To: Design office
Subject: Inverted microscope for cell culture rooms

We supply teaching and research labs that check living cells in closed vessels. They need an inverted trinocular microscope, brightfield and phase contrast, 100 to 400x. We expect to sell 1,000 a year, and works cost, optics included, should stay under €1,400.

It must take standard well plates (127.8 x 85.5 mm), 76 x 26 mm slides, and dishes with bases up to 36, 55 and 88 mm across. Vessels stand up to 60 mm tall and weigh up to 400 g; the cells lie up to 4 mm above the vessel's underside. The user must reach the centre of every well of a 96-well plate (99 x 63 mm) without touching the plate. A hand may rest on the stage with 15 N.

We supply four infinity-corrected objectives: RMS thread, 45 mm parfocal distance, marked for a 180 mm tube lens. Eyepieces have 30 mm barrels. Cameras are C-mount, and must see the image while the user does.

Focusing must work with either hand. Coarse focus should cover its range in under half a turn, need no more than 0.35 N m, and never sink by itself. Fine focus needs a scale of 3 µm a division or finer.

Users sit for hours. Eyepieces should be 330 to 430 mm above the bench and suit eyes 55 to 68 mm apart.

The instrument stands under shelves 600 mm above the bench, and one person moves it, so 17 kg at most. Mains is 100 to 240 V; IEC 61010-1 applies. The stage is wiped daily with 70% ethanol, and culture medium gets spilled on it. A spill must not reach the mains parts.

Regards,
Purchasing, laboratory instruments

**Design reasoning**

## What the vessels and the user fix

The light comes from above and the objectives look up from below, so everything stacks on one vertical axis under a 600 mm shelf. I put the stage top at 250 mm. Above it come 75 mm of free space, 70.5 for the condenser, 23.5 for the lamp arm's nose and 89 for the lamp house: 508 mm.

The hard loads are small. A vessel weighs 4 N and a hand 15 N; I design for 5 N on the plate holder and 20 N on the stage. Stiffness and smooth motion matter more than strength. The exception is a user who forces a focus knob against its end stop.

## Choices that shape the instrument

| Question | Taken | Alternative | Why it loses |
|---|---|---|---|
| What moves to focus | Nosepiece, about 1 kg | Stage | The drive would carry the hand's 15 N, and the condenser gap would change |
| Beam to the eyes | 45° | 30° or 60° | The path from mirror to eyepiece is 198 + 280 = 478 mm. From a mirror at 57 mm, 30° ends at 296 mm and 60° at 471 mm, both outside 330 to 430 |
| Image forming | Tube lens plus relay | One 180 mm lens | Its image would fall about 350 mm short of the eyepieces |
| Fine reduction | Four gear pairs | Three | See below |
| Frame | Sand-cast aluminium | Die casting | Large cored shapes need costly dies, spread over only 1,000 a year |

## One mirror, four lenses

The objective sends parallel light down to a tube lens. One mirror turns it forward and up. A field lens, a relay lens and a head lens bring it to the eyepieces; together the four act as one 180 mm lens. Tube lens and mirror share a turned tube, which is rotated in the stand to aim the beam.

In the head, a prism sends half the light to the camera and half to the eyes. Two arms with rhomboid prisms swing about the beam's axis. With 39 mm from hinge to eyepiece, swings of 38° to 74° give 2 × 39 × sin 38° = 48 mm to 75 mm, without changing the path length.

## Focus: 181 to 1 inside a knob

A 23-tooth, module 0.5 pinion moves the rack π × 11.5 = 36.1 mm a turn. For 2 µm on each of 100 divisions, the fine knob must give 0.2 mm a turn.

With 18-tooth pinions of module 0.3, three equal pairs need wheels of about 102 teeth. On their post these reach 18 + 15.6 = 33.6 mm from the axis; the coarse knob has 24.5 mm inside. Four pairs need 66 teeth and reach 12.6 + 10.2 = 22.8 mm. The ratio is (66/18)⁴ = 181.

The gears ride inside the left coarse knob. A tube ties both coarse knobs together, and the fine shaft runs through it, so either hand has both drives. Coarse focus turns gears and pinion as one. For fine focus, friction holds the coarse knobs while the gears turn the pinion.

That friction also carries the nosepiece. A 100 N wave washer presses acetal washers of 10.0 and 8.4 mm mean radius: 100 × 0.12 × 18.4 = 0.22 N m. The weight needs only 10 N × 5.75 mm = 0.06 N m. A threaded ring adjusts the pressure. On the right, a lock collar clamps a stop ring that marks the upper limit for coarse focus.

## Changing objectives

The turret's pivot leans 20°, so the objective in use stands upright while the idle ones drop away from the stage. A sprung 4 mm ball in a 4.01 mm reamed bore finds each of four notches.

## Moving the plate without touching it

Two hanging coaxial knobs move the holder in X and Y by pinion and rack, on miniature ball guides. Bought guides save grinding dovetails. Pins limit travel to 112 x 77 mm. The holder slides on the stage on two nylon tapes, so the guides steer it and do not carry the vessel. Plates lie in the holder's nest; three inserts take slides and dishes.

## Light, mains and spills

A 9 W LED on a finned sink shines through collector, filter, phase slider, iris and condenser. A plug-in adapter at the wall socket feeds 12 V to a dimmable current driver. A 2 mm sill keeps spills out of the carriage's shaft, but nothing is sealed, so a spill that tops the sill can reach the base. With a mains inlet and supply in there, it could give someone a shock. With the adapter only 12 V enters the stand, which then needs no earth. The bottom plate has two drains, and the driver board stands 5 mm above it; a spill that wets the board can still put the lamp out.

## Materials and processes at 1,000 a year

| Pieces | Material | Process | What it asks |
|---|---|---|---|
| Stand, lamp arm, head | Aluminium A356 | Sand cast, seats milled, painted | Walls near 5 mm, 1.2° draft |
| Stage, slides, holder, inserts, carriage, eyepiece arms | Aluminium 6061-T6 | Milled, anodised against ethanol | Round inside corners |
| Optical tubes, condenser, stage posts, X and Y knobs | Aluminium 6061-T6 | Turned, anodised; camera tube painted | Thread reliefs |
| X bar, heat sink | Aluminium 6063-T6 | Extruded, sawn, drilled | Constant section |
| Racks, fine wheels, sleeve, bridge, turret | Brass C360 | Turned or milled, wheel teeth hobbed | Hob run-out |
| Focus pinion, last three fine pinions, output wheel | 42CrMo4 | Turned, hobbed | As above |
| First fine pinion, X and Y pinions | Stainless 303 | Turned, hobbed | As above |
| Pinion shaft, coarse tube | Stainless 304 | Sawn tube, ground | Plain diameters |
| Focus knobs, tension ring, lock collar, filter drawer | ABS | Injection moulded | Even walls, draft |
| Rear panel, lamp cover | PC-ABS V0 | Injection moulded | As above |
| Bottom plate, bezels | Steel DC01 | Laser cut, bezels bent | Holes wider than the sheet is thick |
| Eyecups | EPDM | Compression moulded | Parting at the widest place |

Lenses, prisms, eyepieces, iris, ball guides, LED, adapter, inlet, switch, springy washers and screws are bought.

## Order of assembly

1. Fit the focus sleeve and mirror tube in the stand. Lower in the column with carriage and nosepiece; add objectives.
2. Fit the lock collar and stop ring on the sleeve's right end and slide in the pinion shaft, then build the friction parts, gears and knobs.
3. Fit the relay tube and aim the mirror tube at it.
4. Build the electrics on the bottom plate and close the base.
5. Fit the stage and its drive. Lay the holder on the stage before screwing up the bracket, then ream and pin it, so the holder lies flat.
6. Add lamp arm, condenser and lamp.
7. Build and collimate the head, clamp it on, and add eyepieces and camera adapter.

## Check against the brief

| Target | Verdict |
|---|---|
| Under 600 mm high | Met: 508 |
| At most 17 kg | Met: about 14, under 15 with the inserts |
| Vessels 60 mm tall | Met: 68 mm above the holder's rim |
| Plates, slides, dishes | Met: nest 128.4 x 86.2; seats 77 x 27, 36.5, 55.5 and 88.5 mm |
| Well centres, 99 x 63 | Met: 112 x 77 |
| Cells 4 mm above the underside | Met: 5.9 mm in plates, 4.4 in inserts |
| 400 g vessel, 15 N hand | To be tested for focus shift |
| Four RMS objectives; 30 mm eyepieces; C-mount, shared view | Met |
| Brightfield and phase contrast, 100 to 400x | Brightfield met, with 10x eyepieces; phase missed at 200 and 400x, as just one 10x objective is made for it; at 100x to be tested, as the annulus must match that objective. The 20x and 40x objectives must become phase types too, with matching annuli in the slider; whether the condenser can light the 40x's ring has to be worked out |
| Either hand; coarse range under half a turn | Met: 10 mm in 0.28 turn |
| Coarse torque, no sinking | To be tested: about 0.28 N m raising |
| Fine scale of 3 µm | Met: 2 µm |
| Eyes 55 to 68 mm apart | Met: 48 to 75 |
| Eyepieces 330 to 430 mm high | Met: 373 to 387 |
| 100 to 240 V | Met: the adapter takes 100 to 240. The model shows it with European pins; for other sockets it must be bought with theirs |
| Ethanol, spills, IEC 61010-1 | Ethanol and IEC 61010-1 to be tested. Spills met: the mains ends in the adapter at the wall socket, so a spill that tops the sill finds only 12 V |
| €1,400 | Not costed; sand castings, bought guides and stock optics serve it, but the works cost, optics included, has to be worked out before release |

The first two points are trade-offs I accept; the last two stay open:

- Coarse knobs forced at a stop spin the fine knob. Its 6 N mm of friction becomes 6 × 181 = 1.1 N m at the last gear pair, or 111 N at 9.9 mm radius. With a form factor of 0.29, the teeth bear 111 / (5 × 0.3 × 0.29) = 255 MPa; 42CrMo4 yields at 750 MPa or more at this size, if ordered quenched and tempered.
- At full right travel the X rack stands 106 mm past the stage drive, so that side needs free bench.
- Stand and head have heavy places that are hard to feed in casting. They must be cored thinner, or given feeders and chills agreed with the foundry, before patterns are made.
- The driver board's two plugs are alike and can be swapped in assembly. One must become a type that doesn't fit the other's socket.

To the buyer: the model that follows has phase contrast at 100x only. That holds up its release, because you asked for phase up to 400x. As the objectives come from you, please tell us whether you can supply the 20x and 40x for phase.

design.py (build123d, millimetres) builds the pieces and their assembly, and ends with product, the parts list, where each made piece names the folder of its shop programs. Its other words: bodies: what moves as one, the first standing still; joins: how the copies of a body hold; joints: a tree, each at 0 in the pose drawn; stops: copies that meet at the end of a range; couples: gears, screws, belts and cables; followers: pushed along until they touch; springs: their two ends; cables: drawn only; order: each copy with the way it comes from, and how far; show: about six seconds of the product at work; beside: lies by the product; planet: wheels on a carrier; pushed: stays until it is moved on; limbs: a latch, tab or flap that bends as part of its piece; carries: the load of its use; yearly: how many are made in a year; spec: the ratings, loads, sizes and flows of such a product; tolerances: datums, sizes and fits that matter, by piece. Part 1 of 3:

FILE: design.py
"""Inverted trinocular biological microscope. x to the user's right, y to the rear, z up the optical axis."""
from functools import cache
from math import acos, cos, degrees, pi, radians, sin, sqrt, tan

from build123d import *


PIN_HOLE = 2.97  # grips a 3 mm pin

# Stand
BASE, DECK, WALL, HALF, BAND = 6, 228, 5, 55, 51.5  # underside, top, wall, half widths below and above the band
SEAM = 0.5  # half the gap between a cover and its cast rebate
DRAFT = 1.2  # of the castings, from the parting at x = 0
BACK_Y, BACK_Z, BACK_R = 208.5, 64, 740  # the arc of the back
ROWS = [(BASE, -156, 82, 143, 88), (50, -151, 115, 163, 83), (100, -152, 138, 176, 76),  # z, front, crease, ridge, half width
        (150, -160, 151, 181, 68.5), (190, -170, 156, 179, 62.5), (DECK, -182, 159, 174, 56.5)]
BAY = [(104, 236), (98, 199), (81, 168), (54, 143), (22, 134), (-20, 147), (-56, 171), (-80, 199), (-89, 236)]
BAND_LINE = [(137, 240), (135, 186), (122, 146), (100, 112), (55, 82), (5, 81), (-58, 101), (-110, 127), (-158, 154), (-200, 178)]
SPINE, FLOOR, PEDESTAL, TOWER, TOWER_Y = 40, 147, 162, 206, -42
SILL, SILL_Y, DRAINS = 2, -27.5, [(15, -46), (-15, -46)]  # the sill keeps spills out of the carriage's shaft
PLATE_T, NOTCH_Y, NOTCH_W, NOTCH_H = 3, -83.5, 29, 26
BASE_SCREWS = [(s * x, y) for x, y in ((43, -118), (43, 30), (75, 160)) for s in (1, -1)]
FEET = [(s * x, y) for x, y in ((41, -138), (72, 187)) for s in (1, -1)]
PANEL, PANEL_T = (30, 76, 218, 44), 2.5  # z and half width at foot and top
PANEL_SCREWS = [(s * x, z) for x, z in ((68, 40), (53, 128), (40.5, 208)) for s in (1, -1)]
INLET = (-40, 69)
ARM_SCREWS = [(s * 22, y) for y in (160, 171) for s in (1, -1)]
LOOM = (0, 168)

# Electrics
POT, BOARD_Z, BOARD = (42, NOTCH_Y), 11, (-72, 6, -24, 12)  # the board's x and y from the potentiometer's shaft
BOARD_HOLES, POWER_PLUG, LED_PLUG = [(-67, -19), (-67, 7), (-15, 7), (1, -19)], (-57, 6), (-30, 6)
BEZEL_SCREWS = [(-7, -13), (7, -13)]

# Inside of the power switch, from the rocker's pivot
THROW, TRUNNION_R, ROCKER_STOP, WELL_Z, FULCRUM_Z = 20, 1, -4, -10, -8.5
BLADE_L, BLADE_W, BLADE_T, BLADE_TILT, CRADLE_W, WING_Z = 11, 4.6, 0.5, 10, 5.7, 2.7
PLUNGER_D, PLUNGER_R, PLUNGER_Z, SWITCH_SPRING_L = 3, 1, -3.5, 5
PLUNGER_TIP = (FULCRUM_Z * cos(radians(BLADE_TILT)) + BLADE_T + PLUNGER_R) / cos(radians(THROW / 2 + BLADE_TILT)) - PLUNGER_R

# Lamp arm and lamp house
ARM_UNDER, ARM_TOP, TOP, ARM_HALF, NOSE_R = 396, 419, 508, 55.5, 38.5
SWEEP_Y, SWEEP_Z, SWEEP_R = -390, 91, 596  # the arc of the back of arm and lamp cover
LID_ANGLE, LID, LID_T = 23.5, (-96, 45, 96, 33), 1.5  # the back cover's middle, and its ends and half widths along the chord
LID_SCREWS = [(s * x, a) for x, a in ((39.5, -8.5), (34, 0), (28.5, 8.5)) for s in (1, -1)]  # x, angle from the middle
LAMP_SCREWS, MOUNT_SCREWS = [(30, 0), (-30, 0), (0, 30)], [(0, 24), (21, -12), (-21, -12)]
COVER_SCREW, LAMP_H, SINK_SCREWS, LED_SCREWS = (0, 90), 38, [(21.5, 0), (-21.5, 0)], [(0, 9), (0, -9)]
DRAWER_Z, DRAWER_W, DRAWER_END = 408, 38, 21
WAY_W, FINGER_ROOT, FINGER_TIP, NUB_Y, NUB = DRAWER_W + 0.6, -35, -12.5, -15, 0.5  # the drawer's two spring fingers click into its way

# Condenser, from its lower end
CONDENSER_Z, CONDENSER_H, SLIDER_Z, IRIS_Z = 325, 68, 48, 38
SLIDER_W, SLIDER_T, SLIDER_L, WINDOW_PITCH, IRIS_POSE, IRIS_SWING = 36, 9, 119, 25, 30, 56
BARREL_SCREWS, CENTRING, CLICK_X, CLICK_Z, SPRING_L, CELL_SPRING_L = (-10, 110), (-45, -135), 6, SLIDER_Z + 2.2, 10, 3.8

# Stage, from the optical axis at its top
STAGE_Z, STAGE_T, STAGE = 250, 15, (-116, 92, -100, 127)
STAGE_FRONT, STAGE_REAR = [(24, -74), (-24, -74)], [(30, 117), (-30, 117)]
Y_BASE_SCREWS = [(84, y) for y in (-60, 15, 90)]
NEST, NEST_W, NEST_D, X_TRAVEL, Y_TRAVEL = (-4, 10), 128.4, 86.2, 112, 77
GLIDE, LEDGE, HOLDER_TOP, LEAD_IN = 0.3, 1.1, 7, 0.8  # the holder rides on the stage on two tapes
INSERT, INSERT_T, INSERT_FLOOR = (127.8, 85.5), 5, 1.5  # the footprint of an SBS plate
KNOB_X, KNOB_Y, Y_RAIL_X, Y_RAIL_Z, X_RAIL_Y, X_RAIL_Z, X_BLOCK = 126, 72, 108, -22, 88, 23, 40
BLOCK_L, BLOCK_HOLES, GUIDE_H = 50, [(x, y) for x in (-13, 13) for y in (-7.5, 7.5)], 10  # miniature ball guide, size 9, extra-long block
X_RAIL, Y_RAIL, Z_RAIL = (180, (-80, -40, 0, 40, 80)), (150, (-60, 0, 60)), (66, (-20, 0, 20))  # length, holes in use
X_MID, Y_MID = X_BLOCK - NEST[0], -NEST[1]
X_STOPS = [(X_MID + s * (X_TRAVEL + BLOCK_L + 3) / 2, X_RAIL_Y + 7.5) for s in (1, -1)]
Y_STOPS = [(Y_MID + s * (Y_TRAVEL + BLOCK_L + 3) / 2, Y_RAIL_Z - 7) for s in (1, -1)]
BRACKET_Y, BRACKET_SCREWS, BRACKET_PINS = 107, [(80, 16), (130, 16), (130, -8), (130, -28)], [(92, 16), (118, 16), (125.5, -18), (134.5, -18)]
Y_RACK_SCREWS, Y_RACK_Z, Y_LOW, BRAKE_SCREWS = (30, 95), -7.5, -34, [(6, 10.5), (6, -10.5)]

# Gears: 36.1 mm a turn of the pinion, 0.2 mm a turn of the fine knob
RACK_M, PINION_Z, FINE_M, SMALL_Z, LARGE_Z, BACKLASH = 0.5, 23, 0.3, 18, 66, 0.12  # backlash in modules
PINION_R, POST_R, STAGE_PITCH = RACK_M * PINION_Z / 2, FINE_M * (SMALL_Z + LARGE_Z) / 2, 2.4

# Focus drive; its turned pieces are measured along the shaft from the stand's middle
FOCUS_Y, FOCUS_Z, FOCUS_DOWN, FOCUS_UP, RACK_X = -52, 66, 3, 7, 20
COLUMN_Y, COLUMN_SCREWS, BLOCK_Z, RAIL_Z = -50, [(10, -73), (-10, -73)], TOWER - FOCUS_UP - BLOCK_L / 2, TOWER - Z_RAIL[0] / 2
SLEEVE_SCREWS, RACK_SCREWS, HEEL_SCREWS = (43, -43), (86, 104), [(17, 177), (-17, 177)]
RING_AT, KNOB_AT, SLEEVE_END, GEARS_AT, DIAL_AT, KNOB_BOLT_R, SHAFT_FLAT, FINE_SCREW = 56.5, 73, 73.5, 81.8, 96.5, 21, 1.1, 9.5
TENSION_AT, CARRIER_AT, CARRIER_END, OUTPUT_AT, OUTPUT_W, HUB_SCREW, TUBE_FLAT = 62.3, 65, 70, SLEEVE_END + 0.05, 5, 80, 2.5
KEY_W, KEY_WAYS = 3, [(4.8, TENSION_AT + 0.5, SLEEVE_END), (6.5, -62, -68)]  # floor and ends of the washers' slots in the sleeve
LIMIT_AT, LIMIT_R, LIMIT_SWING, COIL_AT, COIL_WIRE, COIL_PITCH, COIL_TURNS, LEG_R = 63.4, 16.5, 105, 65.4, 0.6, 0.7, 3, 0.9  # the stop ring and its spring

# Nosepiece, from the point of its pivot level with the objectives' shoulders
SHOULDER, LEAN, TURRET_R, SKIRT_R, DETENT_Z = STAGE_Z - 45, 20, 19, 30.5, -11.2  # parfocal distance 45
TURRET_BALL, SLIDER_BALL = SKIRT_R - 1.54, SLIDER_W / 2 + 1.61  # the detent balls' centres, in their notches
NOSE_SEAT, NOSE_SCREWS, NECK_Y = PEDESTAL + SILL + FOCUS_DOWN + 6, [(12.5, 11), (-12.5, 11)], 5

# Head, along the beam from its seat
MIRROR_Z, SEAT_Y, HEAD_L, CAMERA_Y, CAMERA_Z, CLAMP_AT = 57, -140, 139, -179, 300, 8.5
TUBE_LENS, MIRROR_LOCK, FIELD_LENS, RELAY_LENS, HEAD_LENS, SEAT_LOCK = 158, 156.5, -122, 4, 44, 21.5  # lens seats and set screws
RELAY_SCREWS = [(19.5 * cos(radians(a)), 19.5 * sin(radians(a))) for a in (90, 210, 330)]
PLUG_AT, PRISM_AT = 68, (SEAT_Y - CAMERA_Y) * sqrt(2) + 8
FLANGE_SCREWS = [(23.5 * cos(radians(a)), 23.5 * sin(radians(a))) for a in (30, 150, 270)]
EYE_R, EYE_POSE, EYE_SHUT, EYE_WIDE = 39, 47, 38, 74  # eyes 48 to 75 apart
KNUCKLE_R, BOSS_R, STOP_R, ARMS_AT, ARMS_SPLIT, ARMS_END, TUBE_END = 19, 20, 15, 142, 180, 211, 247
WEB, JOURNAL, RIGHT_PRISM, LEFT_PRISM = 6, 6.1, 16, 20  # a hinge's bush has 0.1 of end play in its web
INNER = EYE_R * sin(radians(EYE_SHUT)) - BOSS_R  # the arms' inner faces, from the hinge
CAP_T, CAP_SCREWS, SIDE_AT, SIDE_SCREWS = 5, [(22, 14), (40, -19.5), (43, 13.5)], 34, [(4.5, 25), (4.5, -25)]

CUT = Mode.SUBTRACT
FOOT, TOP_END = (Align.CENTER, Align.CENTER, Align.MIN), (Align.CENTER, Align.CENTER, Align.MAX)
HEAD = Location(Plane((0, SEAT_Y, MIRROR_Z - SEAT_Y), (1, 0, 0), (0, -1, 1)))
NOSE = Pos(0, 0, SHOULDER) * Rot(-LEAN, 0, 0) * Pos(0, TURRET_R, 0)
LID_AT = Pos(0, SWEEP_Y, SWEEP_Z) * Rot(LID_ANGLE, 0, 0) * Pos(0, SWEEP_R, 0) * Rot(-90, 0, 0) * Rot(0, 0, 180)
MIRROR = Pos(0, 0, MIRROR_Z) * Rot(22.5, 0, 0)
CAMERA = HEAD.inverse() * Pos(0, CAMERA_Y, CAMERA_Z)
STEM, BLADE = Rot(0, THROW / 2, 0), Pos(0, 0, FULCRUM_Z) * Rot(0, -BLADE_TILT, 0)
FACET = Pos(EYE_R + 11, 0, ARMS_AT) * Rot(0, 108, 0)
UP, DOWN, RIGHT, LEFT, REAR, FRONT = (0, 0, 1), (0, 0, -1), (1, 0, 0), (-1, 0, 0), (0, 1, 0), (0, -1, 0)


def at(x, y, z, way=UP):
    """A place whose z points along way."""
    return Location(Plane((x, y, z), (0, 1, 0) if abs(way[0]) == 1 else (1, 0, 0), way))


def radial(angle, r, z):
    return Rot(0, 0, angle) * at(r, 0, z, RIGHT)


def holes(d, depth, places, head=None, sink=False):
    """Holes that go down from each place; head: a counterbore's size and depth; sink: for a countersunk screw."""
    with Locations(*places):
        Cylinder(d / 2, depth, align=TOP_END, mode=CUT)
        if head:
            Cylinder(head[0] / 2, head[1], align=TOP_END, mode=CUT)
        if sink:
            Cone(d / 2, sink / 2, (sink - d) / 2, align=TOP_END, mode=CUT)


def block(x0, x1, y0, y1, z0, z1, r=0, mode=Mode.ADD, taper=0):
    with BuildSketch(Plane.XY.offset(z0)) as s:
        with Locations(((x0 + x1) / 2, (y0 + y1) / 2)):
            RectangleRounded(x1 - x0, y1 - y0, r) if r else Rectangle(x1 - x0, y1 - y0)
    extrude(s.sketch, z1 - z0, taper=taper, mode=mode)


def turn(*outline, edge=0.3, mode=Mode.ADD):
    """Revolves an outline of (diameter, z), with its outside corners broken."""
    points = [Vector(d / 2, z) for d, z in outline]
    way = sum(a.cross(b).Z for a, b in zip(points, points[1:] + points[:1]))
    broken = []
    for a, b, c in zip(points[-1:] + points, points, points[1:] + points[:1]):
        u, v = a - b, c - b
        sharp = edge and b.X and v.cross(u).Z * way > 0 and u.get_angle(v) < 100 and min(u.length, v.length) > 2.5 * edge
        broken += [b + u.normalized() * edge, b + v.normalized() * edge] if sharp else [b]
    with BuildSketch(Plane.XZ) as s:
        Polygon(*(broken if way > 0 else broken[::-1]), align=None)
    revolve(s.sketch, Axis.Z, mode=mode)


def stepped(start, outside, inside=(), edge=0.3):
    """A turned body from start upward; outside and inside list each (diameter, z where it ends)."""
    def side(steps):
        return [p for (d, z), z0 in zip(steps, [start] + [z for _, z in steps]) for p in ((d, z0), (d, z))]
    turn(*side(outside), *side(inside or [(0, outside[-1][1])])[::-1], edge=edge)


def teeth(module, count, z0, z1):
    """An involute gear with a tooth on +x."""
    pitch, pressure = module * count / 2, radians(20)
    base, root, tip = pitch * cos(pressure), pitch - 1.25 * module, pitch + module
    def flank(r, s):
        a = acos(min(base / r, 1))
        half = (pi / 2 - BACKLASH) * module / (2 * pitch) + tan(pressure) - pressure - tan(a) + a
        return Vector(r * cos(half), s * r * sin(half))
    low = max(base, root)
    rise, fall = ([flank(r, s) for r in (root, low, (low + tip) / 2, tip)] for s in (-1, 1))
    tooth = [Edge.make_three_point_arc(*rise[1:]), Edge.make_line(rise[3], fall[3]), Edge.make_three_point_arc(*fall[:0:-1]),
             Edge.make_line(fall[0], rise[0].rotate(Axis.Z, 360 / count)), *(Edge.make_line(*f[:2]) for f in (rise, fall) if low > root)]
    outline = Wire([e.rotate(Axis.Z, 360 * k / count) for k in range(count) for e in tooth])
    extrude(Pos(0, 0, z0) * Face(outline), z1 - z0, dir=UP)


def rack(x0, x1, depth, width, first, last):
    """A rack along x with its pitch line on the axis and its teeth toward +z; gaps first to last, gap 0 at the origin."""
    half, slope = pi * RACK_M / 4, tan(radians(20)) * RACK_M
    gap = [(-half - slope, RACK_M), (1.25 * slope - half, -1.25 * RACK_M), (half - 1.25 * slope, -1.25 * RACK_M), (half + slope, RACK_M)]
    with BuildSketch(Plane.XZ) as s:
        Polygon((x0, -depth), (x0, RACK_M), *[(x + k * pi * RACK_M, z) for k in range(first, last + 1) for x, z in gap], (x1, RACK_M), (x1, -depth), align=None)
    extrude(s.sketch, width / 2, both=True)


def crowned(wide, high, r):
    """A rounded rectangle for a casting that parts on x = 0: its long sides rise to the parting."""
    rise = wide / 4 * tan(radians(DRAFT))
    with BuildSketch() as s:
        Polygon(*[(k * x, k * y) for k in (1, -1) for x, y in ((wide / 2, high / 2 - rise), (0, high / 2 + rise), (-wide / 2, high / 2 - rise))], align=None)
        fillet([v for v in s.vertices() if abs(v.X) > 1], r)
        fillet([v for v in s.vertices() if abs(v.X) < 1], 200)
    return s.sketch.face()


def draft_wedge(place, length):
    """What the draft takes off a casting's flat face; place lies on the face and on the parting."""
    fall = -100 * tan(radians(DRAFT))
    with BuildSketch(Plane.XZ) as s:
        Polygon((0, 0), (100, fall), (100, 0.5), (-100, 0.5), (-100, fall), align=None)
    return place * extrude(s.sketch, length / 2, both=True, mode=Mode.PRIVATE)


def flutes(count, r, z0, z1, size, depth, lean, phase=0):
    """Finger grooves in a cone that is r at z0: round-ended at z0, open past z1."""
    with BuildPart() as groove:
        with BuildSketch(Plane.XZ):
            with BuildLine():
                RadiusArc((0, -2), (size, size - 2), -size)
                Polyline((size, size - 2), (size, z1 - z0), (0, z1 - z0), (0, -2))
            make_face()
        revolve(axis=Axis.Z)
    add([Rot(0, 0, phase + 360 * k / count) * Pos(r + size - depth, 0, z0) * Rot(0, -lean, 0) * groove.part for k in range(count)], mode=CUT)


# ---- Stand

def back_y(z):
    return BACK_Y - BACK_R + sqrt(BACK_R ** 2 - (z - BACK_Z) ** 2)


def footprint(row, inset=0, rear=0):
    z, front, crease, ridge, wide = row
    right = [(HALF - inset, front + inset), (HALF - inset, crease + inset / 4), (wide - inset, min(ridge + inset / 4, back_y(z) - rear - 12)), (wide - inset - 0.7, back_y(z) - 0.5 - max(inset, rear))]
    with BuildSketch() as s:
        Polygon((0, front + inset - 1.5), *right, (0, right[3][1] + 1.7), *[(-x, y) for x, y in right[::-1]], align=None)
        for corner, r in ((right[0], 9), (right[2], 14), (right[3], 7)):
            fillet([v for v in s.vertices() if (Vector(abs(v.X), v.Y) - Vector(corner)).length < 0.01], r)
        fillet([v for v in s.vertices() if abs(v.X) < 1], 200)
    return s.sketch.face()


def side_face(points, lift=0):
    """What lies above a curve of (y, z) in the middle plane."""
    with BuildSketch(Plane.YZ) as s:
        with BuildLine():
            Spline(*[(y, z + lift) for y, z in points])
            (y0, z0), (y1, z1) = points[0], points[-1]
            Polyline((y1, z1 + lift), (y1, 260), (y0, 260), (y0, z0 + lift))
        make_face()
    return s.sketch.face()


def bay_face(grow=0):
    """The bay round the nosepiece, grown by about so much."""
    return side_face([(y + (y - 7) * grow / 96, z + (z - BAY[0][1]) * grow / 96) for y, z in BAY])


def panel_shape(inset, depth, proud=0):
    """The rear panel's outline, from depth under the back to proud over it."""
    z0, w0, z1, w1 = PANEL
    with BuildPart() as p:
        with BuildSketch(Plane.XZ.offset(-150)) as s:
            Polygon((inset - w0, z0 + inset), (w0 - inset, z0 + inset), (w1 - inset, z1 - inset), (inset - w1, z1 - inset), align=None)
            fillet(s.vertices(), 6)
        extrude(amount=-90)
        with Locations(at(0, BACK_Y - BACK_R, BACK_Z, RIGHT)):
            Cylinder(BACK_R + proud, 200, rotation=(0, 0, 180), mode=Mode.INTERSECT)
            Cylinder(BACK_R - depth, 200, rotation=(0, 0, 180), mode=CUT)
    return p.part


@cache
def stand_outside(stock=0):
    """The stand as if solid; stock stands on the faces that are milled."""
    with BuildPart() as p:
        sections = [Pos(0, 0, row[0]) * footprint(row) for row in ROWS]
        loft(sections)
        for end, way in ((sections[0], DOWN), (sections[-1], UP)) if stock else ():
            extrude(end, stock, dir=way)
        for s in (1, -1):
            loft([Pos(s * BAND, 0, 0) * side_face(BAND_LINE, 2), Pos(s * (BAND + 7), 0, 0) * side_face(BAND_LINE, -5)], mode=CUT)
        with BuildPart(mode=CUT):  # the bay, round the spine
            for s in (1, -1):
                loft([bay_face(), Pos(s * 70, 0, 0) * bay_face(1.6)])
            add(cuboid(-SPINE, SPINE, -60, 90, 100, FLOOR) - draft_wedge(Pos(0, 0, FLOOR), 200), mode=CUT)
            add(cuboid(-SPINE, SPINE, -70, 32, 100, PEDESTAL + stock, r=10) - draft_wedge(at(0, 32, FLOOR, REAR), 200), mode=CUT)
            add(cuboid(-SPINE, SPINE, -60, SILL_Y, 100, PEDESTAL + SILL), mode=CUT)
            add(cuboid(-SPINE, SPINE, -100, TOWER_Y, 100, TOWER + stock) - draft_wedge(at(0, TOWER_Y, FLOOR, REAR), 200), mode=CUT)
        with BuildPart(mode=CUT):  # the neck under the head
            with Locations(HEAD * Pos(0, -40, -13)):
                Box(140, 80, 40, align=FOOT)
            add(draft_wedge(HEAD * Pos(0, -50, -13), 60))
            extrude(HEAD * Pos(0, 0, -20) * crowned(2 * BAND + 1, 80.5, 9), 50, dir=Plane(HEAD).z_dir, mode=CUT)
        with Locations(HEAD * Pos(0, 0, stock)):
            Box(140, 140, 70, align=FOOT, mode=CUT)
    return p.part


@cache
def stand_room():
    """The cored inside, with its openings"""
    with BuildPart() as p:
        loft([Pos(0, 0, z) * footprint(row, WALL, 10) for z, row in zip([BASE - 4, *(r[0] for r in ROWS[1:])], ROWS)])
        block(-90, 90, -200, 220, DECK - 10, DECK + 1, mode=CUT)
        for s in (1, -1):
            loft([Pos(s * (BAND - WALL), 0, 0) * side_face(BAND_LINE, -2), Pos(s * (BAND + 2), 0, 0) * side_face(BAND_LINE, -16)], mode=CUT)
        extrude(bay_face(WALL + 1.5), 70, both=True, mode=CUT)
        block(WALL - SPINE, SPINE - WALL, -55, 70, 100, FLOOR - WALL)
        block(WALL - SPINE, SPINE - WALL, -56, 26, 100, PEDESTAL - 10, 6)
        block(WALL - SPINE, SPINE - WALL, -96, TOWER_Y - WALL, 100, TOWER - 12)
        with Locations(HEAD * Pos(0, 0, -10)):
            Box(140, 160, 70, align=FOOT, mode=CUT)
        with Locations(HEAD * Pos(0, -34, -18)):
            Box(140, 60, 30, align=(Align.CENTER, Align.MAX, Align.MIN), mode=CUT)
        for x, y in BASE_SCREWS:
            block(*sorted((x - 6 * x / abs(x), x * 1.4)), y - 6, y + 6, 0, BASE + 15, 5, CUT)
        with Locations(at(38, FOCUS_Y, FOCUS_Z, RIGHT), at(-38, FOCUS_Y, FOCUS_Z, LEFT)):
            Cylinder(17, 16, align=FOOT, mode=CUT)
        block(-28.5, 28.5, -61, -30.5, 120, TOWER + 10, 3)
        add([panel_shape(11, 14, 3), panel_shape(-SEAM, PANEL_T, 2)])
    return p.part


def make_stand():
    with BuildPart() as p:
        add(stand_outside())
        add(stand_room(), mode=CUT)
        block(-60, 60, NOTCH_Y - NOTCH_W / 2, NOTCH_Y + NOTCH_W / 2, 0, BASE + NOTCH_H, mode=CUT)
        block(-60, 60, TOWER_Y - 45, TOWER_Y, TOWER, DECK, mode=CUT)  # open to the sides over the tower's seat
        holes(22, 120, [at(60, FOCUS_Y, FOCUS_Z, RIGHT)])
        holes(4, 9, [at(x, FOCUS_Y, FOCUS_Z - 17.5, DOWN) for x in SLEEVE_SCREWS])
        holes(4, 12, [at(x, y, BASE, DOWN) for x, y in BASE_SCREWS])
        holes(32, 12, [Pos(0, 0, PEDESTAL)])
        holes(4, 25, [at(SPINE, 0, MIRROR_LOCK, RIGHT)], (4.5, 14))
        holes(5, 14, [Pos(x, y, TOWER) for x, y in COLUMN_SCREWS])
        holes(5, 12, [Pos(x, y, DECK) for x, y in ARM_SCREWS + STAGE_REAR])
        holes(12, 12, [Pos(*LOOM, DECK)])
        holes(30, 12, [HEAD])
        holes(3, 12, [HEAD * Pos(x, y) for x, y in RELAY_SCREWS])
        holes(3, 14, [at(x, back_y(z), z, REAR) for x, z in PANEL_SCREWS])
    return p.part


def make_bottom_plate():
    with BuildPart() as p:
        extrude(footprint(ROWS[0], 2.5), PLATE_T, dir=UP)
        holes(4.5, 4, [Pos(x, y, PLATE_T) for x, y in BASE_SCREWS])
        holes(6, 4, [Pos(x, y, PLATE_T) for x, y in DRAINS])
        holes(3.4, 4, [Pos(s * (HALF + v), NOTCH_Y + u, PLATE_T) for u, v in BEZEL_SCREWS for s in (1, -1)])
        holes(4.2, 4, [Pos(POT[0] + x, POT[1] + y, PLATE_T) for x, y in BOARD_HOLES])
    return p.part


def pocket(grow):
    """The carrying pocket in the rear panel."""
    with BuildSketch(Plane.XZ.offset(-BACK_Y)) as s:
        with Locations((0, 170)):
            RectangleRounded(68 + 2 * grow, 56 + 2 * grow, 9 + grow)
    return extrude(s.sketch, 32 + grow, taper=5, mode=Mode.PRIVATE)


def make_rear_panel():
    with BuildPart() as p:
        add(pocket(PANEL_T))
        add(panel_shape(0, 50, -1), mode=Mode.INTERSECT)
        add(panel_shape(SEAM, PANEL_T))
        add(pocket(0), mode=CUT)
        with Locations(at(INLET[0], BACK_Y - 0.5, INLET[1], REAR)):  # takes a snap-in 12 V inlet
            Box(16, 16, 1, align=FOOT, mode=CUT)
            Box(12, 12, 8, mode=CUT)
        with BuildSketch(Plane(at(0, BACK_Y - 2, 98, REAR))):  # the groove round a knock-out
            Circle(21)
            Circle(20, mode=CUT)
        extrude(amount=3, mode=CUT)
        holes(3.4, 6, [at(x, back_y(z) + 1, z, REAR) for x, z in PANEL_SCREWS], (6.8, 1.6))
    return p.part


def bezel(window, z):
    """A bent plate that closes a notch in the stand's side; its face looks along +y."""
    with BuildPart() as p:
        with BuildSketch(Plane.YZ) as s:
            Polygon((-18, 0), (0, 0), (0, NOTCH_H - 0.3), (-1.5, NOTCH_H - 0.3), (-1.5, 1.5), (-18, 1.5), align=None)
            fillet(s.vertices().sort_by_distance((0, 0))[0], 2.5)
            fillet(s.vertices().sort_by_distance((-1.5, 1.5))[0], 1)
        extrude(amount=NOTCH_W / 2 - 0.3, both=True)
        with Locations((0, 0, z)):
            Box(window[0], 6, window[1], mode=CUT)
        holes(4.2, 2, [Pos(x, y, 1.5) for x, y in BEZEL_SCREWS])
    return p.part


def make_switch_bezel():
    return bezel((19.2, 12.9), NOTCH_H / 2)


def make_dimmer_bezel():
    return bezel((24.5, 8.5), 19.5)


def make_dimmer_wheel():
    with BuildPart() as p:
        turn((0, 7), (31.6, 7), (32, 0), (28, 0), (27.8, 5), (9.6, 5), (9.4, 0), (0, 0), edge=0)
        with PolarLocations(16.5, 32):
            Cone(1, 1.1, 7, align=FOOT, mode=CUT)
        with BuildSketch():  # for a 6 mm shaft with a flat at 4.5
            Circle(3.03)
            with Locations((3.53, 0)):
                Rectangle(4, 7, mode=CUT)
        extrude(amount=5.6, mode=CUT)
    return p.part


def make_driver_board():
    with BuildPart() as p:
        block(*BOARD, 0, 1.6)
        holes(3.2, 2, [Pos(x, y, 1.6) for x, y in BOARD_HOLES])
        holes(1.8, 2, [Pos(-0.5, y, 1.6) for y in (4.4, -4.4)])  # for the potentiometer's lugs
    return p.part


def mirror_blank():
    top = PEDESTAL + SILL - 0.2
    return turned(MIRROR_Z - 7, [(31.95, PEDESTAL), (38, top)], [(22, TUBE_LENS), (26, top)], 0.3)


def make_mirror_tube():  # holds tube lens and mirror in line, and is turned in the stand to aim the beam
    with BuildPart() as p:
        add(mirror_blank())
        with Locations(MIRROR):
            Box(60, 60, 30, align=TOP_END, mode=CUT)
        with BuildSketch(Plane.XZ):
            with Locations((0, MIRROR_Z)):
                RectangleRounded(20, 66, 6.5)
        extrude(amount=20, mode=CUT)
    return p.part


def make_relay_tube():  # carries the head on its ring dovetail, whose 45 degree flank the head's screw bears on
    end = FIELD_LENS - 6
    with BuildPart() as p:
        turn((26, end), (29.95, end), (29.95, 0), (49.95, 0), (49.95, 4), (46, 5.5), (46, CLAMP_AT + 0.2), (49.95, CLAMP_AT + 2.175), (49.95, 14),
             (26, 14), (26, RELAY_LENS), (23, RELAY_LENS), (23, FIELD_LENS), (26, FIELD_LENS))
        holes(3.4, 14, [Pos(x, y, 14) for x, y in RELAY_SCREWS], (6, 3.5))
    return p.part


# ---- Lamp arm and lamp house

def sweep_back(inset=0, draft=0):
    fall = 70 * tan(radians(draft))
    with BuildSketch(Plane.XY.offset(SWEEP_Z)) as s:
        Polygon((70, SWEEP_Y), (-70, SWEEP_Y), *[(x, SWEEP_Y - SWEEP_R + inset + fall * (abs(x) / 70 - 0.4)) for x in (-70, 0, 70)], align=None)
    return revolve(s.sketch, Axis((0, SWEEP_Y, SWEEP_Z), RIGHT), mode=Mode.PRIVATE)


def nose_plan(z, r):
    with BuildSketch(Plane.XY.offset(z)) as s:
        with BuildLine():
            ThreePointArc((-r, 0), (0, -r), (r, 0))
            Polyline((r, 0), (r, 220), (-r, 220), (-r, 0))
        make_face()
    return s.sketch.face()


def throat(grow):
    """The free space under the arm."""
    with BuildSketch(Plane.YZ) as s:
        with BuildLine():
            ThreePointArc((147 + grow, DECK - 10), (131 + grow, 317), (101 + grow, ARM_UNDER + grow))
            Polyline((101 + grow, ARM_UNDER + grow), (-70, ARM_UNDER + grow), (-70, DECK - 10), (147 + grow, DECK - 10))
        make_face()
        fillet(s.vertices().sort_by_distance((101, ARM_UNDER))[0], 28 + grow)
    return s.sketch.face()


def lid_shape(inset, depth, proud=0):
    y0, w0, y1, w1 = LID
    with BuildPart() as p:
        with BuildSketch(Plane.XY.offset(-25)) as s:
            Polygon((inset - w0, y0 + inset), (w0 - inset, y0 + inset), (w1 - inset, y1 - inset), (inset - w1, y1 - inset), align=None)
            fillet(s.vertices(), 4)
        extrude(amount=40)
        with Locations(at(0, 0, -SWEEP_R, RIGHT)):
            Cylinder(SWEEP_R + proud, 200, mode=Mode.INTERSECT)
            Cylinder(SWEEP_R - depth, 200, mode=CUT)
    return p.part


def lid_screws():
    return [Pos(x, 0, -SWEEP_R) * Rot(-a, 0, 0) * Pos(0, 0, SWEEP_R) for x, a in LID_SCREWS]


@cache
def arm_outside(stock=0):
    with BuildPart() as p:
        sections = [nose_plan(DECK, ARM_HALF), nose_plan(320, 45), nose_plan(ARM_TOP, NOSE_R)]
        loft(sections)
        for end, way in ((sections[0], DOWN), (sections[-1], UP)) if stock else ():
            extrude(end, stock, dir=way)
        add(sweep_back(0, DRAFT), mode=Mode.INTERSECT)
        for s in (1, -1):
            loft([throat(-0.3), Pos(s * 70, 0, 0) * throat(1.2)], mode=CUT)
        fillet([e for e in p.edges() if e.bounding_box().size.Z > 150 and e.center().Y > 140 and abs(e.center().X) > 30], 3)
        with Locations((0, 0, ARM_UNDER - 0.5 - stock)):
            Cylinder(37, 3 + stock, align=FOOT)
    return p.part


@cache
def arm_room():
    with BuildPart() as p:
        loft([nose_plan(DECK + 11, ARM_HALF - WALL - 1), nose_plan(320, 45 - WALL), nose_plan(ARM_TOP - 9, NOSE_R - WALL)])
        add(sweep_back(8), mode=Mode.INTERSECT)
        extrude(throat(WALL + 0.5), 70, both=True, mode=CUT)
        block(-60, 60, -60, 38, DECK, ARM_TOP, mode=CUT)
        add([LID_AT * lid_shape(10, 12, 3), LID_AT * lid_shape(-SEAM, LID_T, 2)])
    return p.part


def nubs(r):
    """The centres of two rounds of radius r that reach as far as the drawer's nubs."""
    return [(s * (WAY_W / 2 + NUB - r), NUB_Y) for s in (1, -1)]


def make_lamp_arm():
    with BuildPart() as p:
        add(arm_outside())
        add(arm_room(), mode=CUT)
        block(-WAY_W / 2, WAY_W / 2, -60, DRAWER_END, DRAWER_Z, ARM_TOP + 1, 5.5, CUT)
        holes(6, ARM_TOP - DRAWER_Z, [Pos(x, y, ARM_TOP) for x, y in nubs(2.8)])
        holes(32, 25, [Pos(0, 0, ARM_TOP)])
        holes(3, 8, [Pos(x, y, ARM_TOP) for x, y in LAMP_SCREWS])
        holes(3, 12, [Pos(*COVER_SCREW, ARM_TOP)])
        holes(10, 12, [Pos(0, 60, ARM_TOP)])
        holes(3, 9, [at(x, y, ARM_UNDER - 0.5, DOWN) for x, y in MOUNT_SCREWS])
        holes(5.5, 18, [Pos(x, y, DECK + 17) for x, y in ARM_SCREWS], (10, 8))
        holes(12, 11, [at(*LOOM, DECK, DOWN)])
        holes(3, 10, [LID_AT * place for place in lid_screws()])
    return p.part


def make_arm_cover():
    with BuildPart() as p:
        add(lid_shape(SEAM, LID_T))
        holes(3.6, 4, [place * Pos(0, 0, 1) for place in lid_screws()])
    return p.part


def sweep_y(z):
    return SWEEP_Y + sqrt(SWEEP_R ** 2 - (z - SWEEP_Z) ** 2)


@cache
def cover_body(inset=0):
    """The lamp cover as if solid, on z = 0."""
    high = TOP - ARM_TOP
    with BuildPart() as p:
        loft([nose_plan(0, NOSE_R - inset), nose_plan(high - inset, NOSE_R - 2 - inset)])
        add(Pos(0, 0, -ARM_TOP) * sweep_back(inset), mode=Mode.INTERSECT)
        with Locations((*COVER_SCREW, 2.5 - inset if inset < 2.5 else 0)):
            Cone(5 + inset, 8 + inset, 60, align=FOOT, mode=CUT)
    return p.part


def make_lamp_cover():
    high, wall, pitch, first = TOP - ARM_TOP, 2.8, 9.3, 9
    lean = degrees(2 / high)
    with BuildPart() as p:
        add(cover_body())
        add(cover_body(wall), mode=CUT)
        with Locations((*COVER_SCREW, 0)):
            Cylinder(6, 2.5, align=FOOT)
        holes(3.4, 3, [Pos(*COVER_SCREW, 2.5)])
        places = [Rot(0, 0, -degrees((k + 0.5) * pitch / NOSE_R)) for k in range(13)]
        places += [Pos(0, (k + 0.5) * pitch) * Rot(0, 0, a) for k in range(10) for a in (0, 180)]
        with Locations(*[place * Pos(NOSE_R, 0, 0) * Rot(0, -lean, 0) * Pos(0.4, 0, first) for place in places]):
            Wedge(2.2, 90, 4.2, -0.1, -0.8, 2.2, 5, rotation=(90, 0, 0), align=(Align.CENTER, Align.MIN, Align.CENTER), mode=CUT)
        for k in range(6):  # steps down the back, the upper ones with vents
            z = 18 + 12 * k
            y = sweep_y(ARM_TOP + z)
            with BuildSketch(Plane.YZ):
                Polygon((y - 1.3, z), (y + 3, z), (sweep_y(ARM_TOP + z + 7) + 0.3, z + 7), align=None)
            extrude(amount=45, both=True, mode=CUT)
        for z in (57, 69, 81):
            y = sweep_y(ARM_TOP + z) - 2
            block(-24, 24, y - 1.2, y + 1.2, z - 8, z + 6, mode=CUT, taper=-2)
    return p.part


def make_lamp_tube():
    with BuildPart() as p:
        stepped(0, [(70.6, 4), (50, LAMP_H)], [(30, 12), (34, 22), (36, LAMP_H)])
        holes(3.4, 4, [Pos(x, y, 4) for x, y in LAMP_SCREWS])
        holes(3, 9, [Pos(x, y, LAMP_H) for x, y in SINK_SCREWS])
        holes(6, 9, [radial(90, 25, LAMP_H - 6)])
    return p.part


def sink_section():
    fins = [p for k in range(6) for x in [-16 + 6 * k] for p in ((x, 6), (x, 36), (x + 2, 36), (x + 2, 6))]
    return [(25, 0), (25, 6), *fins[::-1], (-25, 6), (-25, 0)]


def make_heat_sink():
    with BuildPart() as p:
        with BuildSketch(Plane.XZ):
            Polygon(*sink_section(), align=None)
        extrude(amount=22, both=True)
        holes(3.4, 6, [Pos(x, y, 6) for x, y in SINK_SCREWS])
        holes(2.5, 6, [Pos(x, y, 6) for x, y in LED_SCREWS])
    return p.part


def drawer_body(inset=0):
    with BuildPart() as p:
        with BuildSketch() as s:
            w, end = DRAWER_W / 2, DRAWER_END
            with BuildLine():
                ThreePointArc((-21, -55), (0, -60), (21, -55))
                Polyline((21, -55), (21, -36), (w, -36), (w, end), (-w, end), (-w, -36), (-21, -36), (-21, -55))
            make_face()
            fillet(s.vertices().group_by(Axis.Y)[-1], 6)
            if inset:
                offset(amount=-inset, kind=Kind.INTERSECTION)
        extrude(amount=10.5 - inset, taper=1)
    return p.part


def finger_slots():
    inner = DRAWER_W / 2 - 2
    with BuildPart() as p:
        block(inner - 1.7, inner, FINGER_ROOT, FINGER_TIP + 1.2, 8, 11)
        block(inner - 0.5, inner + 4, FINGER_TIP, FINGER_TIP + 1.2, 0, 11, taper=-3.5)
        mirror(about=Plane.YZ)
    return p.part


def finger_reliefs():  # keep the fingers off the floor of the way
    with BuildPart() as p:
        block(DRAWER_W / 2 - 4, DRAWER_W / 2 + 2, FINGER_ROOT - 0.5, FINGER_TIP + 0.6, 0, 0.4, taper=10)
        mirror(about=Plane.YZ)
    return p.part


def make_filter_drawer():
    with BuildPart() as p:
        add(drawer_body())
        with Locations(*nubs(2.5)):
            Cone(2.5, 2.3, 10.5, align=FOOT)
        add([drawer_body(2), finger_slots(), finger_reliefs()], mode=CUT)
        turn((0, 5.5), (35.6, 5.5), (35.8, 9), (0, 9), edge=0)
        holes(28, 6, [Pos(0, 0, 10.5)], (32.3, 3))  # takes a 32 mm filter
    return p.part


# ---- Condenser

def make_condenser_mount():  # the barrel's screws bear on the 45 degree flank of its ring dovetail
    with BuildPart() as p:
        turn((32, -9), (59.95, -9), (59.95, -6.675), (57, -5.2), (57, -2.6), (59.95, -1.5), (59.95, 0), (74, 0), (74, 2.5), (32, 2.5))
        holes(3.4, 12, [at(x, y, -9, DOWN) for x, y in MOUNT_SCREWS], (6, 4))
    return p.part


def barrel_r(z):
    return 34 + 2.5 * z / CONDENSER_H


def iris_ticks():
    """Where the floor of each tick over the iris slot lies."""
    r = barrel_r(IRIS_Z + 6)
    return [(r * sin(a), 0.3 + 0.5 * abs(tan(a)) - r * cos(a), IRIS_Z + 6) for a in map(radians, (-42, -30, 3, 42))]


def make_condenser_barrel():
    high, middle = CONDENSER_H, SLIDER_Z + SLIDER_T / 2
    with BuildPart() as p:
        turn((56, 0), (2 * barrel_r(0), 0), (2 * barrel_r(high), high), (60, high), (60, high - 9.5), (30, high - 9.5),
             (30, IRIS_Z + 4), (50, IRIS_Z + 4), (50, 11), (57, 11), (57, 8), (56, 8))
        block(-40, 40, -SLIDER_W / 2 - 0.05, SLIDER_W / 2 + 0.05, SLIDER_Z, SLIDER_Z + SLIDER_T + 0.1, mode=CUT)
        with BuildSketch(Plane.XZ.offset(11)):
            with Locations((0, IRIS_Z)):
                SlotOverall(60.5, 6.5)
        extrude(amount=30, mode=CUT)
        holes(5.2, 15, [radial(a, 37, middle) for a in CENTRING])
        holes(4, 8, [radial(a, 37, high - 5) for a in BARREL_SCREWS])
        holes(4.1, 18.5, [at(CLICK_X, 37, CLICK_Z, REAR)], (5, 9))  # the ball runs below the slider's screw holes
        holes(3.6, 20, [at(CLICK_X, 37, CLICK_Z, REAR)])  # the lip that keeps the ball in
        for x, y, z in iris_ticks():
            with BuildSketch(Plane.XZ.offset(-y)):
                with Locations((x, z)):
                    SlotOverall(3, 1, rotation=90)
            extrude(amount=4, mode=CUT)
    return p.part


def make_condenser_cell():
    with BuildPart() as p:
        stepped(0.5, [(56, 8), (49.9, IRIS_Z - 4)], [(42, 3), (45, IRIS_Z - 4)])
        holes(2.5, 3, [at(s * 24.5, 0, 0.5, DOWN) for s in (1, -1)])
    return p.part


def make_iris_lever():
    with BuildPart() as p:
        stepped(16, [(2, 23), (3, 26), (6, 32), (3, 43)], edge=0.2)  # the collar bears in the slot
    return p.part


def make_phase_slider():
    """The origin is under the annulus; the clear window lies one pitch along +x."""
    with BuildPart() as p:
        block((WINDOW_PITCH - SLIDER_L) / 2, (WINDOW_PITCH + SLIDER_L) / 2, -SLIDER_W / 2, SLIDER_W / 2, 0, SLIDER_T, 1)
        holes(19, 9, [Pos(0, 0, SLIDER_T)], (23, 7.5))
        holes(20, 9, [Pos(WINDOW_PITCH, 0, SLIDER_T)])
        for a in CENTRING:
            with BuildSketch():
                with Locations(Rot(0, 0, a) * Pos(26, 0)):
                    RectangleRounded(14, 9, 2.2)
            extrude(amount=SLIDER_T, mode=CUT)
        holes(3, 8, [radial(a, 19, SLIDER_T / 2) for a in CENTRING] + [radial(90, SLIDER_W / 2, SLIDER_T / 2)])
        holes(3, 9, [Pos(x, SLIDER_W / 2 + 0.9, SLIDER_T) for x in (CLICK_X, CLICK_X + WINDOW_PITCH)])
    return p.part


def make_annulus_cell():
    with BuildPart() as p:
        stepped(0, [(21, 7)], [(16, 5), (18, 7)])
    return p.part


def make_annulus():
    with BuildPart() as p:
        with BuildSketch():
            Circle(8.9)
            with Locations(*[Rot(0, 0, a) for a in (0, 120, 240)]):
                SlotArc(CenterArc((0, 0), 5, 12, 96, mode=Mode.PRIVATE), 1.2, mode=CUT)
        extrude(amount=0.5)
    return p.part


# ---- Stage

def make_stage():
    with BuildPart() as p:
        block(*STAGE, -STAGE_T, 0, 6)
        holes(110, STAGE_T - 3, [at(0, 20, -STAGE_T, DOWN)])
        with BuildSketch():
            SlotArc(CenterArc((0, 33), 33, 215, 110, mode=Mode.PRIVATE), 28)
        extrude(amount=-3, mode=CUT)
        holes(5.5, STAGE_T, [Pos(x, y) for x, y in STAGE_FRONT + STAGE_REAR], (9.5, 5.5))
        holes(4, 12, [at(x, y, -STAGE_T, DOWN) for x, y in Y_BASE_SCREWS])
    return p.part


def make_stage_post():
    with BuildPart() as p:
        stepped(0, [(14, STAGE_Z - STAGE_T - DECK)], [(5.5, STAGE_Z - STAGE_T - DECK)])
    return p.part


def make_y_base():
    with BuildPart() as p:
        block(76, Y_RAIL_X, -88, 112, -32, -1)
        block(76, Y_RAIL_X + 1.5, -88, 112, -32, Y_RAIL_Z - 4.5)  # the ledge that sets the rail level
        block(70, STAGE[1] + 0.5, -90, 115, -STAGE_T, 0, mode=CUT)
        holes(4.5, 17, [at(x, y, -32, DOWN) for x, y in Y_BASE_SCREWS], (8, 8))
        holes(4.5, 32, [at(76, Y_MID + y, Y_RAIL_Z, LEFT) for y in Y_RAIL[1]], (8, 25))
        holes(3.4, 16, [at(STAGE[1] + 0.5, y, Y_RACK_Z, LEFT) for y in Y_RACK_SCREWS], (6, 7.5))
        holes(PIN_HOLE, 9.5, [at(Y_RAIL_X + 1.5, y, z, RIGHT) for y, z in Y_STOPS])
    return p.part


def make_y_rack():
    depth = KNOB_X - PINION_R - Y_RAIL_X
    with BuildPart() as p:
        rack(-57, 37, depth, 6, -35, 22)
        holes(3, 8, [at(y - KNOB_Y, 0, -depth, DOWN) for y in Y_RACK_SCREWS])
    return p.part


def make_y_slide():
    with BuildPart() as p:
        block(Y_RAIL_X + GUIDE_H, 138, -78, BRACKET_Y, Y_LOW, -2)
        block(110, KNOB_X - PINION_R + 1.5, -80, 110, -11.5, 0, mode=CUT)
        holes(14, 9.5, [Pos(KNOB_X, KNOB_Y, -2)])
        holes(8, 23, [at(KNOB_X, KNOB_Y, Y_LOW, DOWN)], (12, 14))
        holes(3.4, 20, [at(138, y, Y_RAIL_Z + z, RIGHT) for y, z in BLOCK_HOLES], (6, 12.5))
        holes(2.5, 12, [Pos(KNOB_X + x, KNOB_Y + y, -2) for x, y in BRAKE_SCREWS])
        holes(4, 12, [at(x, BRACKET_Y, z, REAR) for x, z in BRACKET_SCREWS[2:]])
        holes(PIN_HOLE, 7, [at(x, BRACKET_Y, z, REAR) for x, z in BRACKET_PINS[2:]])
    return p.part


def make_bar_bracket():  # it is screwed up with the holder lying on the stage, then reamed and pinned
    with BuildPart() as p:
        with BuildSketch(Plane.XZ) as s:
            Polygon((70, 24), (70, 8.5), (122, 8.5), (122, Y_LOW), (138, Y_LOW), (138, 24), align=None)
            fillet(s.vertices().sort_by_distance((122, 8.5))[0], 5.5)
        extrude(amount=-8)
        holes(4.5, 8, [at(x, 8, z, REAR) for x, z in BRACKET_SCREWS], (8, 3))
        holes(PIN_HOLE, 8, [at(x, 8, z, REAR) for x, z in BRACKET_PINS])
    return p.part


def bar_section():
    return [(63, 11), (65, 11), (65, X_RAIL_Z), (BRACKET_Y - 6, X_RAIL_Z), (BRACKET_Y - 6, 8), (BRACKET_Y, 8), (BRACKET_Y, 27), (66, 27), (63, 24)]


def make_x_bar():
    with BuildPart() as p:
        with BuildSketch(Plane.YZ.offset(X_MID)):
            Polygon(*bar_section(), align=None)
        extrude(amount=93, both=True)
        holes(4.5, 4, [Pos(X_MID + x, X_RAIL_Y, 27) for x in X_RAIL[1]], sink=9)
        holes(PIN_HOLE, 4, [Pos(x, y, 27) for x, y in X_STOPS])
        holes(4, 6, [at(x, BRACKET_Y, z, REAR) for x, z in BRACKET_SCREWS[:2]])
        holes(PIN_HOLE, 6, [at(x, BRACKET_Y, z, REAR) for x, z in BRACKET_PINS[:2]])
    return p.part


def make_x_rack():
    middle, depth = X_BLOCK - KNOB_X, X_RAIL_Y - KNOB_Y - PINION_R
    with BuildPart() as p:
        rack(middle - 30, 58, depth + 12.5, 6, -42, 36)
        block(middle - 30, middle + BLOCK_L / 2, 3, 5, -depth - 12.5, -depth - 10)  # the lip lies against the guide block, and so sets the mesh
        holes(3.4, 6, [at(middle + x, 3, y - depth, REAR) for x, y in BLOCK_HOLES])
    return p.part


def make_plate_holder():
    x, y = NEST
    with BuildPart() as p:
        with BuildSketch(Plane.XY.offset(GLIDE)) as s:
            Polygon((-88, -46), (80, -46), (80, 62), (58, 62), (58, 78), (70, 78), (70, 101), (-88, 101), align=None)
            fillet(s.vertices(), 3.5)
            with Locations(NEST):
                RectangleRounded(NEST_W - 6, NEST_D - 6, 6, mode=CUT)
        extrude(amount=HOLDER_TOP - GLIDE)
        with BuildSketch(Plane.XY.offset(LEDGE)):  # SBS nest, with relieved corners, finger notches and room for a 90 mm dish
            with Locations(NEST):
                Rectangle(NEST_W, NEST_D)
                with GridLocations(NEST_W - 3, NEST_D - 3, 2, 2):
                    Circle(3.5)
                SlotOverall(NEST_W + 22, 18)
                Circle(46)
        extrude(amount=6, mode=CUT)
        block(x - NEST_W / 2, x + NEST_W / 2, y - NEST_D / 2, y + NEST_D / 2, HOLDER_TOP - LEAD_IN, HOLDER_TOP, mode=CUT, taper=-45)
        holes(3.4, 7, [at(X_BLOCK + u, X_RAIL_Y + v, GLIDE, DOWN) for u, v in BLOCK_HOLES], sink=8.9)
    return p.part

def nest_insert(dish, window, seat=None, opening=None):
    """Lies in the nest and takes a dish's base; seat and opening are rectangles cut with the round seat and its window"""
    with BuildPart() as p:
        with BuildSketch():
            RectangleRounded(*INSERT, 3.2)
        extrude(amount=INSERT_T)
        for z, d, sides in ((INSERT_FLOOR, dish, seat), (0, window, opening)):
            with BuildSketch(Plane.XY.offset(z)):
                Circle(d / 2)
                if sides:
                    RectangleRounded(*sides)
            extrude(amount=INSERT_T, mode=CUT)
    return p.part


def make_slide_insert():  # takes a 76 x 26 slide or a 35 mm dish
    return nest_insert(36.5, 31, (77, 27, 1.5), (70, 22, 5))


def make_dish_insert_60():
    return nest_insert(55.5, 48)


def make_dish_insert_90():  # its seat breaks out through both long sides
    return nest_insert(88.5, 74, (34, 95, 2))


def make_drive_tube():
    with BuildPart() as p:
        stepped(-158, [(14, -45), (16, Y_LOW), (10.7, Y_LOW + 2), (12, -23)], [(8, -118), (8.3, -23)])  # the shaft bears at the lower end only
    return p.part


def make_y_shaft():
    with BuildPart() as p:
        stepped(-181.5, [(7.95, -11.5), (7.53, -6.5)], [(4.9, -6.5)], 0)
    return p.part


def make_y_pinion():
    with BuildPart() as p:
        teeth(RACK_M, PINION_Z, -11.5, -4.2)
        holes(4, 9, [at(0, 0, -11.5, DOWN)])
        holes(7.5, 5.5, [at(0, 0, -11.5, DOWN)], sink=8.1)
    return p.part


def make_x_pinion():
    with BuildPart() as p:
        teeth(RACK_M, PINION_Z, 7.5, 12.5)
        stepped(-3.7, [(7, -2.7), (6, -1.95), (7, 0.7), (10, 7.5)], edge=0)
        holes(3.95, 17, [at(0, 0, -3.7, DOWN)], sink=4.5)
    return p.part


def make_brake_plate():  # takes the X drive's friction, so that the Y knob does not drag it
    with BuildPart() as p:
        block(-7, 12, -15.5, 15.5, -2, 0, 2)
        holes(7.3, 2, [Pos()])
        holes(2.8, 2, [Pos(x, y) for x, y in BRAKE_SCREWS], sink=5.8)
    return p.part


def make_y_knob():
    with BuildPart() as p:
        stepped(-185, [(14, -182), (28, -158.7)], [(4, -182), (8, -158.7)], 1)
        holes(3, 11, [radial(90, 14, -170)])
    return p.part


def make_x_knob():
    with BuildPart() as p:
        stepped(-205, [(21, -191), (18, -185.7)], [(4, -185.7)], 1)
        holes(3, 9.5, [radial(90, 10.5, -196)])
    return p.part


def make_x_shaft():
    with BuildPart() as p:
        stepped(-204, [(3.97, 12)], edge=0)
    return p.part


# ---- Focus drive

def make_focus_column():
    top = STAGE_Z - STAGE_T
    with BuildPart() as p:
        block(-32, 32, -82, TOWER_Y - 0.5, TOWER, top)
        block(-13, 13, COLUMN_Y - 9, COLUMN_Y, TOWER - Z_RAIL[0], TOWER)
        holes(5.5, 29, [Pos(x, y, top) for x, y in COLUMN_SCREWS], (9.5, 18))
        holes(5, 14, [Pos(x, y, top) for x, y in STAGE_FRONT])
        holes(4.5, 9, [at(0, COLUMN_Y - 9, RAIL_Z + z, FRONT) for z in Z_RAIL[1]], (8, 4))
    return p.part


def make_carriage():
    face, low, top = COLUMN_Y + GUIDE_H, BLOCK_Z - BLOCK_L / 2, BLOCK_Z + BLOCK_L / 2
    with BuildPart() as p:
        with BuildSketch(Plane.XZ.offset(-face)) as s:
            Polygon((-26, top), (-26, low), (14, low), (14, FOCUS_Z - 14), (26, FOCUS_Z - 14), (26, top), align=None)
            fillet(s.vertices().sort_by_distance((14, low))[0], 10)
        extrude(amount=-7)
        block(16, 26, face - 9, face, FOCUS_Z + 48, low + 19)  # the rib keeps the rack in mesh at the stops
        holes(3.4, 7, [at(x, face + 7, z, REAR) for x, z in [(v, BLOCK_Z + u) for u, v in BLOCK_HOLES] + [(RACK_X, z) for z in RACK_SCREWS]], (6, 3.5))
        holes(4.5, 7, [at(x, face + 7, z, REAR) for x, z in HEEL_SCREWS])
    return p.part


def make_focus_rack():
    with BuildPart() as p:
        rack(-13, 44, COLUMN_Y + GUIDE_H - FOCUS_Y - PINION_R, 8, -7, 5)
        holes(3, 8, [Pos(z - FOCUS_Z, 0, 1) for z in RACK_SCREWS])
    return p.part


def make_nosepiece_arm():
    heel, low = COLUMN_Y + GUIDE_H + 7, NOSE_SEAT - 6
    with BuildPart() as p:
        with BuildSketch(Plane.XY.offset(low)):
            with Locations((0, NECK_Y)):
                Circle(22)
                Rectangle(44, NECK_Y - heel, align=(Align.CENTER, Align.MAX))
        extrude(amount=NOSE_SEAT - low)
        block(-22, 22, heel, heel + 9, low, low + 18)
        holes(18, 7, [Pos(0, 0, NOSE_SEAT)])
        holes(3.4, 7, [at(x, y, low, DOWN) for x, y in NOSE_SCREWS], sink=6.9)
        holes(4, 9, [at(x, heel, z, FRONT) for x, z in HEEL_SCREWS])
    return p.part


def make_focus_sleeve():  # +z is the left end, with the gears; the shoulder at the right end is the lock collar's open stop
    with BuildPart() as p:
        stepped(-68, [(16.9, -LIMIT_AT - 3), (16.2, -LIMIT_AT - 1.9), (16.9, -62), (20, -RING_AT - 1.3), (18.6, 0.2 - RING_AT), (21.97, HALF), (18.6, RING_AT),
                      (20, TENSION_AT - 0.8), (11.97, CARRIER_END + 1), (10, CARRIER_END + 2.25), (11.97, SLEEVE_END)], [(8, SLEEVE_END)])
        holes(14, 113, [at(0, 0, -68, DOWN)])
        block(4.5, 12, -12, 12, -RACK_X - 5, -RACK_X + 5, mode=CUT)
        for floor, start, end in KEY_WAYS:
            with BuildSketch(Plane.YZ.offset(floor)):
                with Locations((0, (start + end) / 2)):
                    SlotCenterToCenter(abs(end - start), KEY_W, rotation=90)
            extrude(amount=8, mode=CUT)
    return p.part


def keyed_washer(bore, tab):
    """Its tab runs in a slot of the sleeve, so that it passes on thrust but no turning"""
    with BuildPart() as p:
        with BuildSketch():
            Circle(13)
            Circle(bore / 2, mode=CUT)
            with Locations((tab + 2, 0)):
                Rectangle(4, KEY_W - 0.2)
        extrude(amount=1)
    return p.part


def make_tension_washer():
    return keyed_washer(12.3, 5)


def make_lock_washer():
    return keyed_washer(17.2, 7.2)


def make_pinion_shaft():  # runs in the sleeve at the left and in the knob's hub at the right
    end = OUTPUT_AT + OUTPUT_W
    with BuildPart() as p:
        stepped(-67.5, [(7.95, -RACK_X - 4), (8.03, -RACK_X + 4), (7.95, OUTPUT_AT), (7.53, end)], [(6.1, end)], 0)
    return p.part
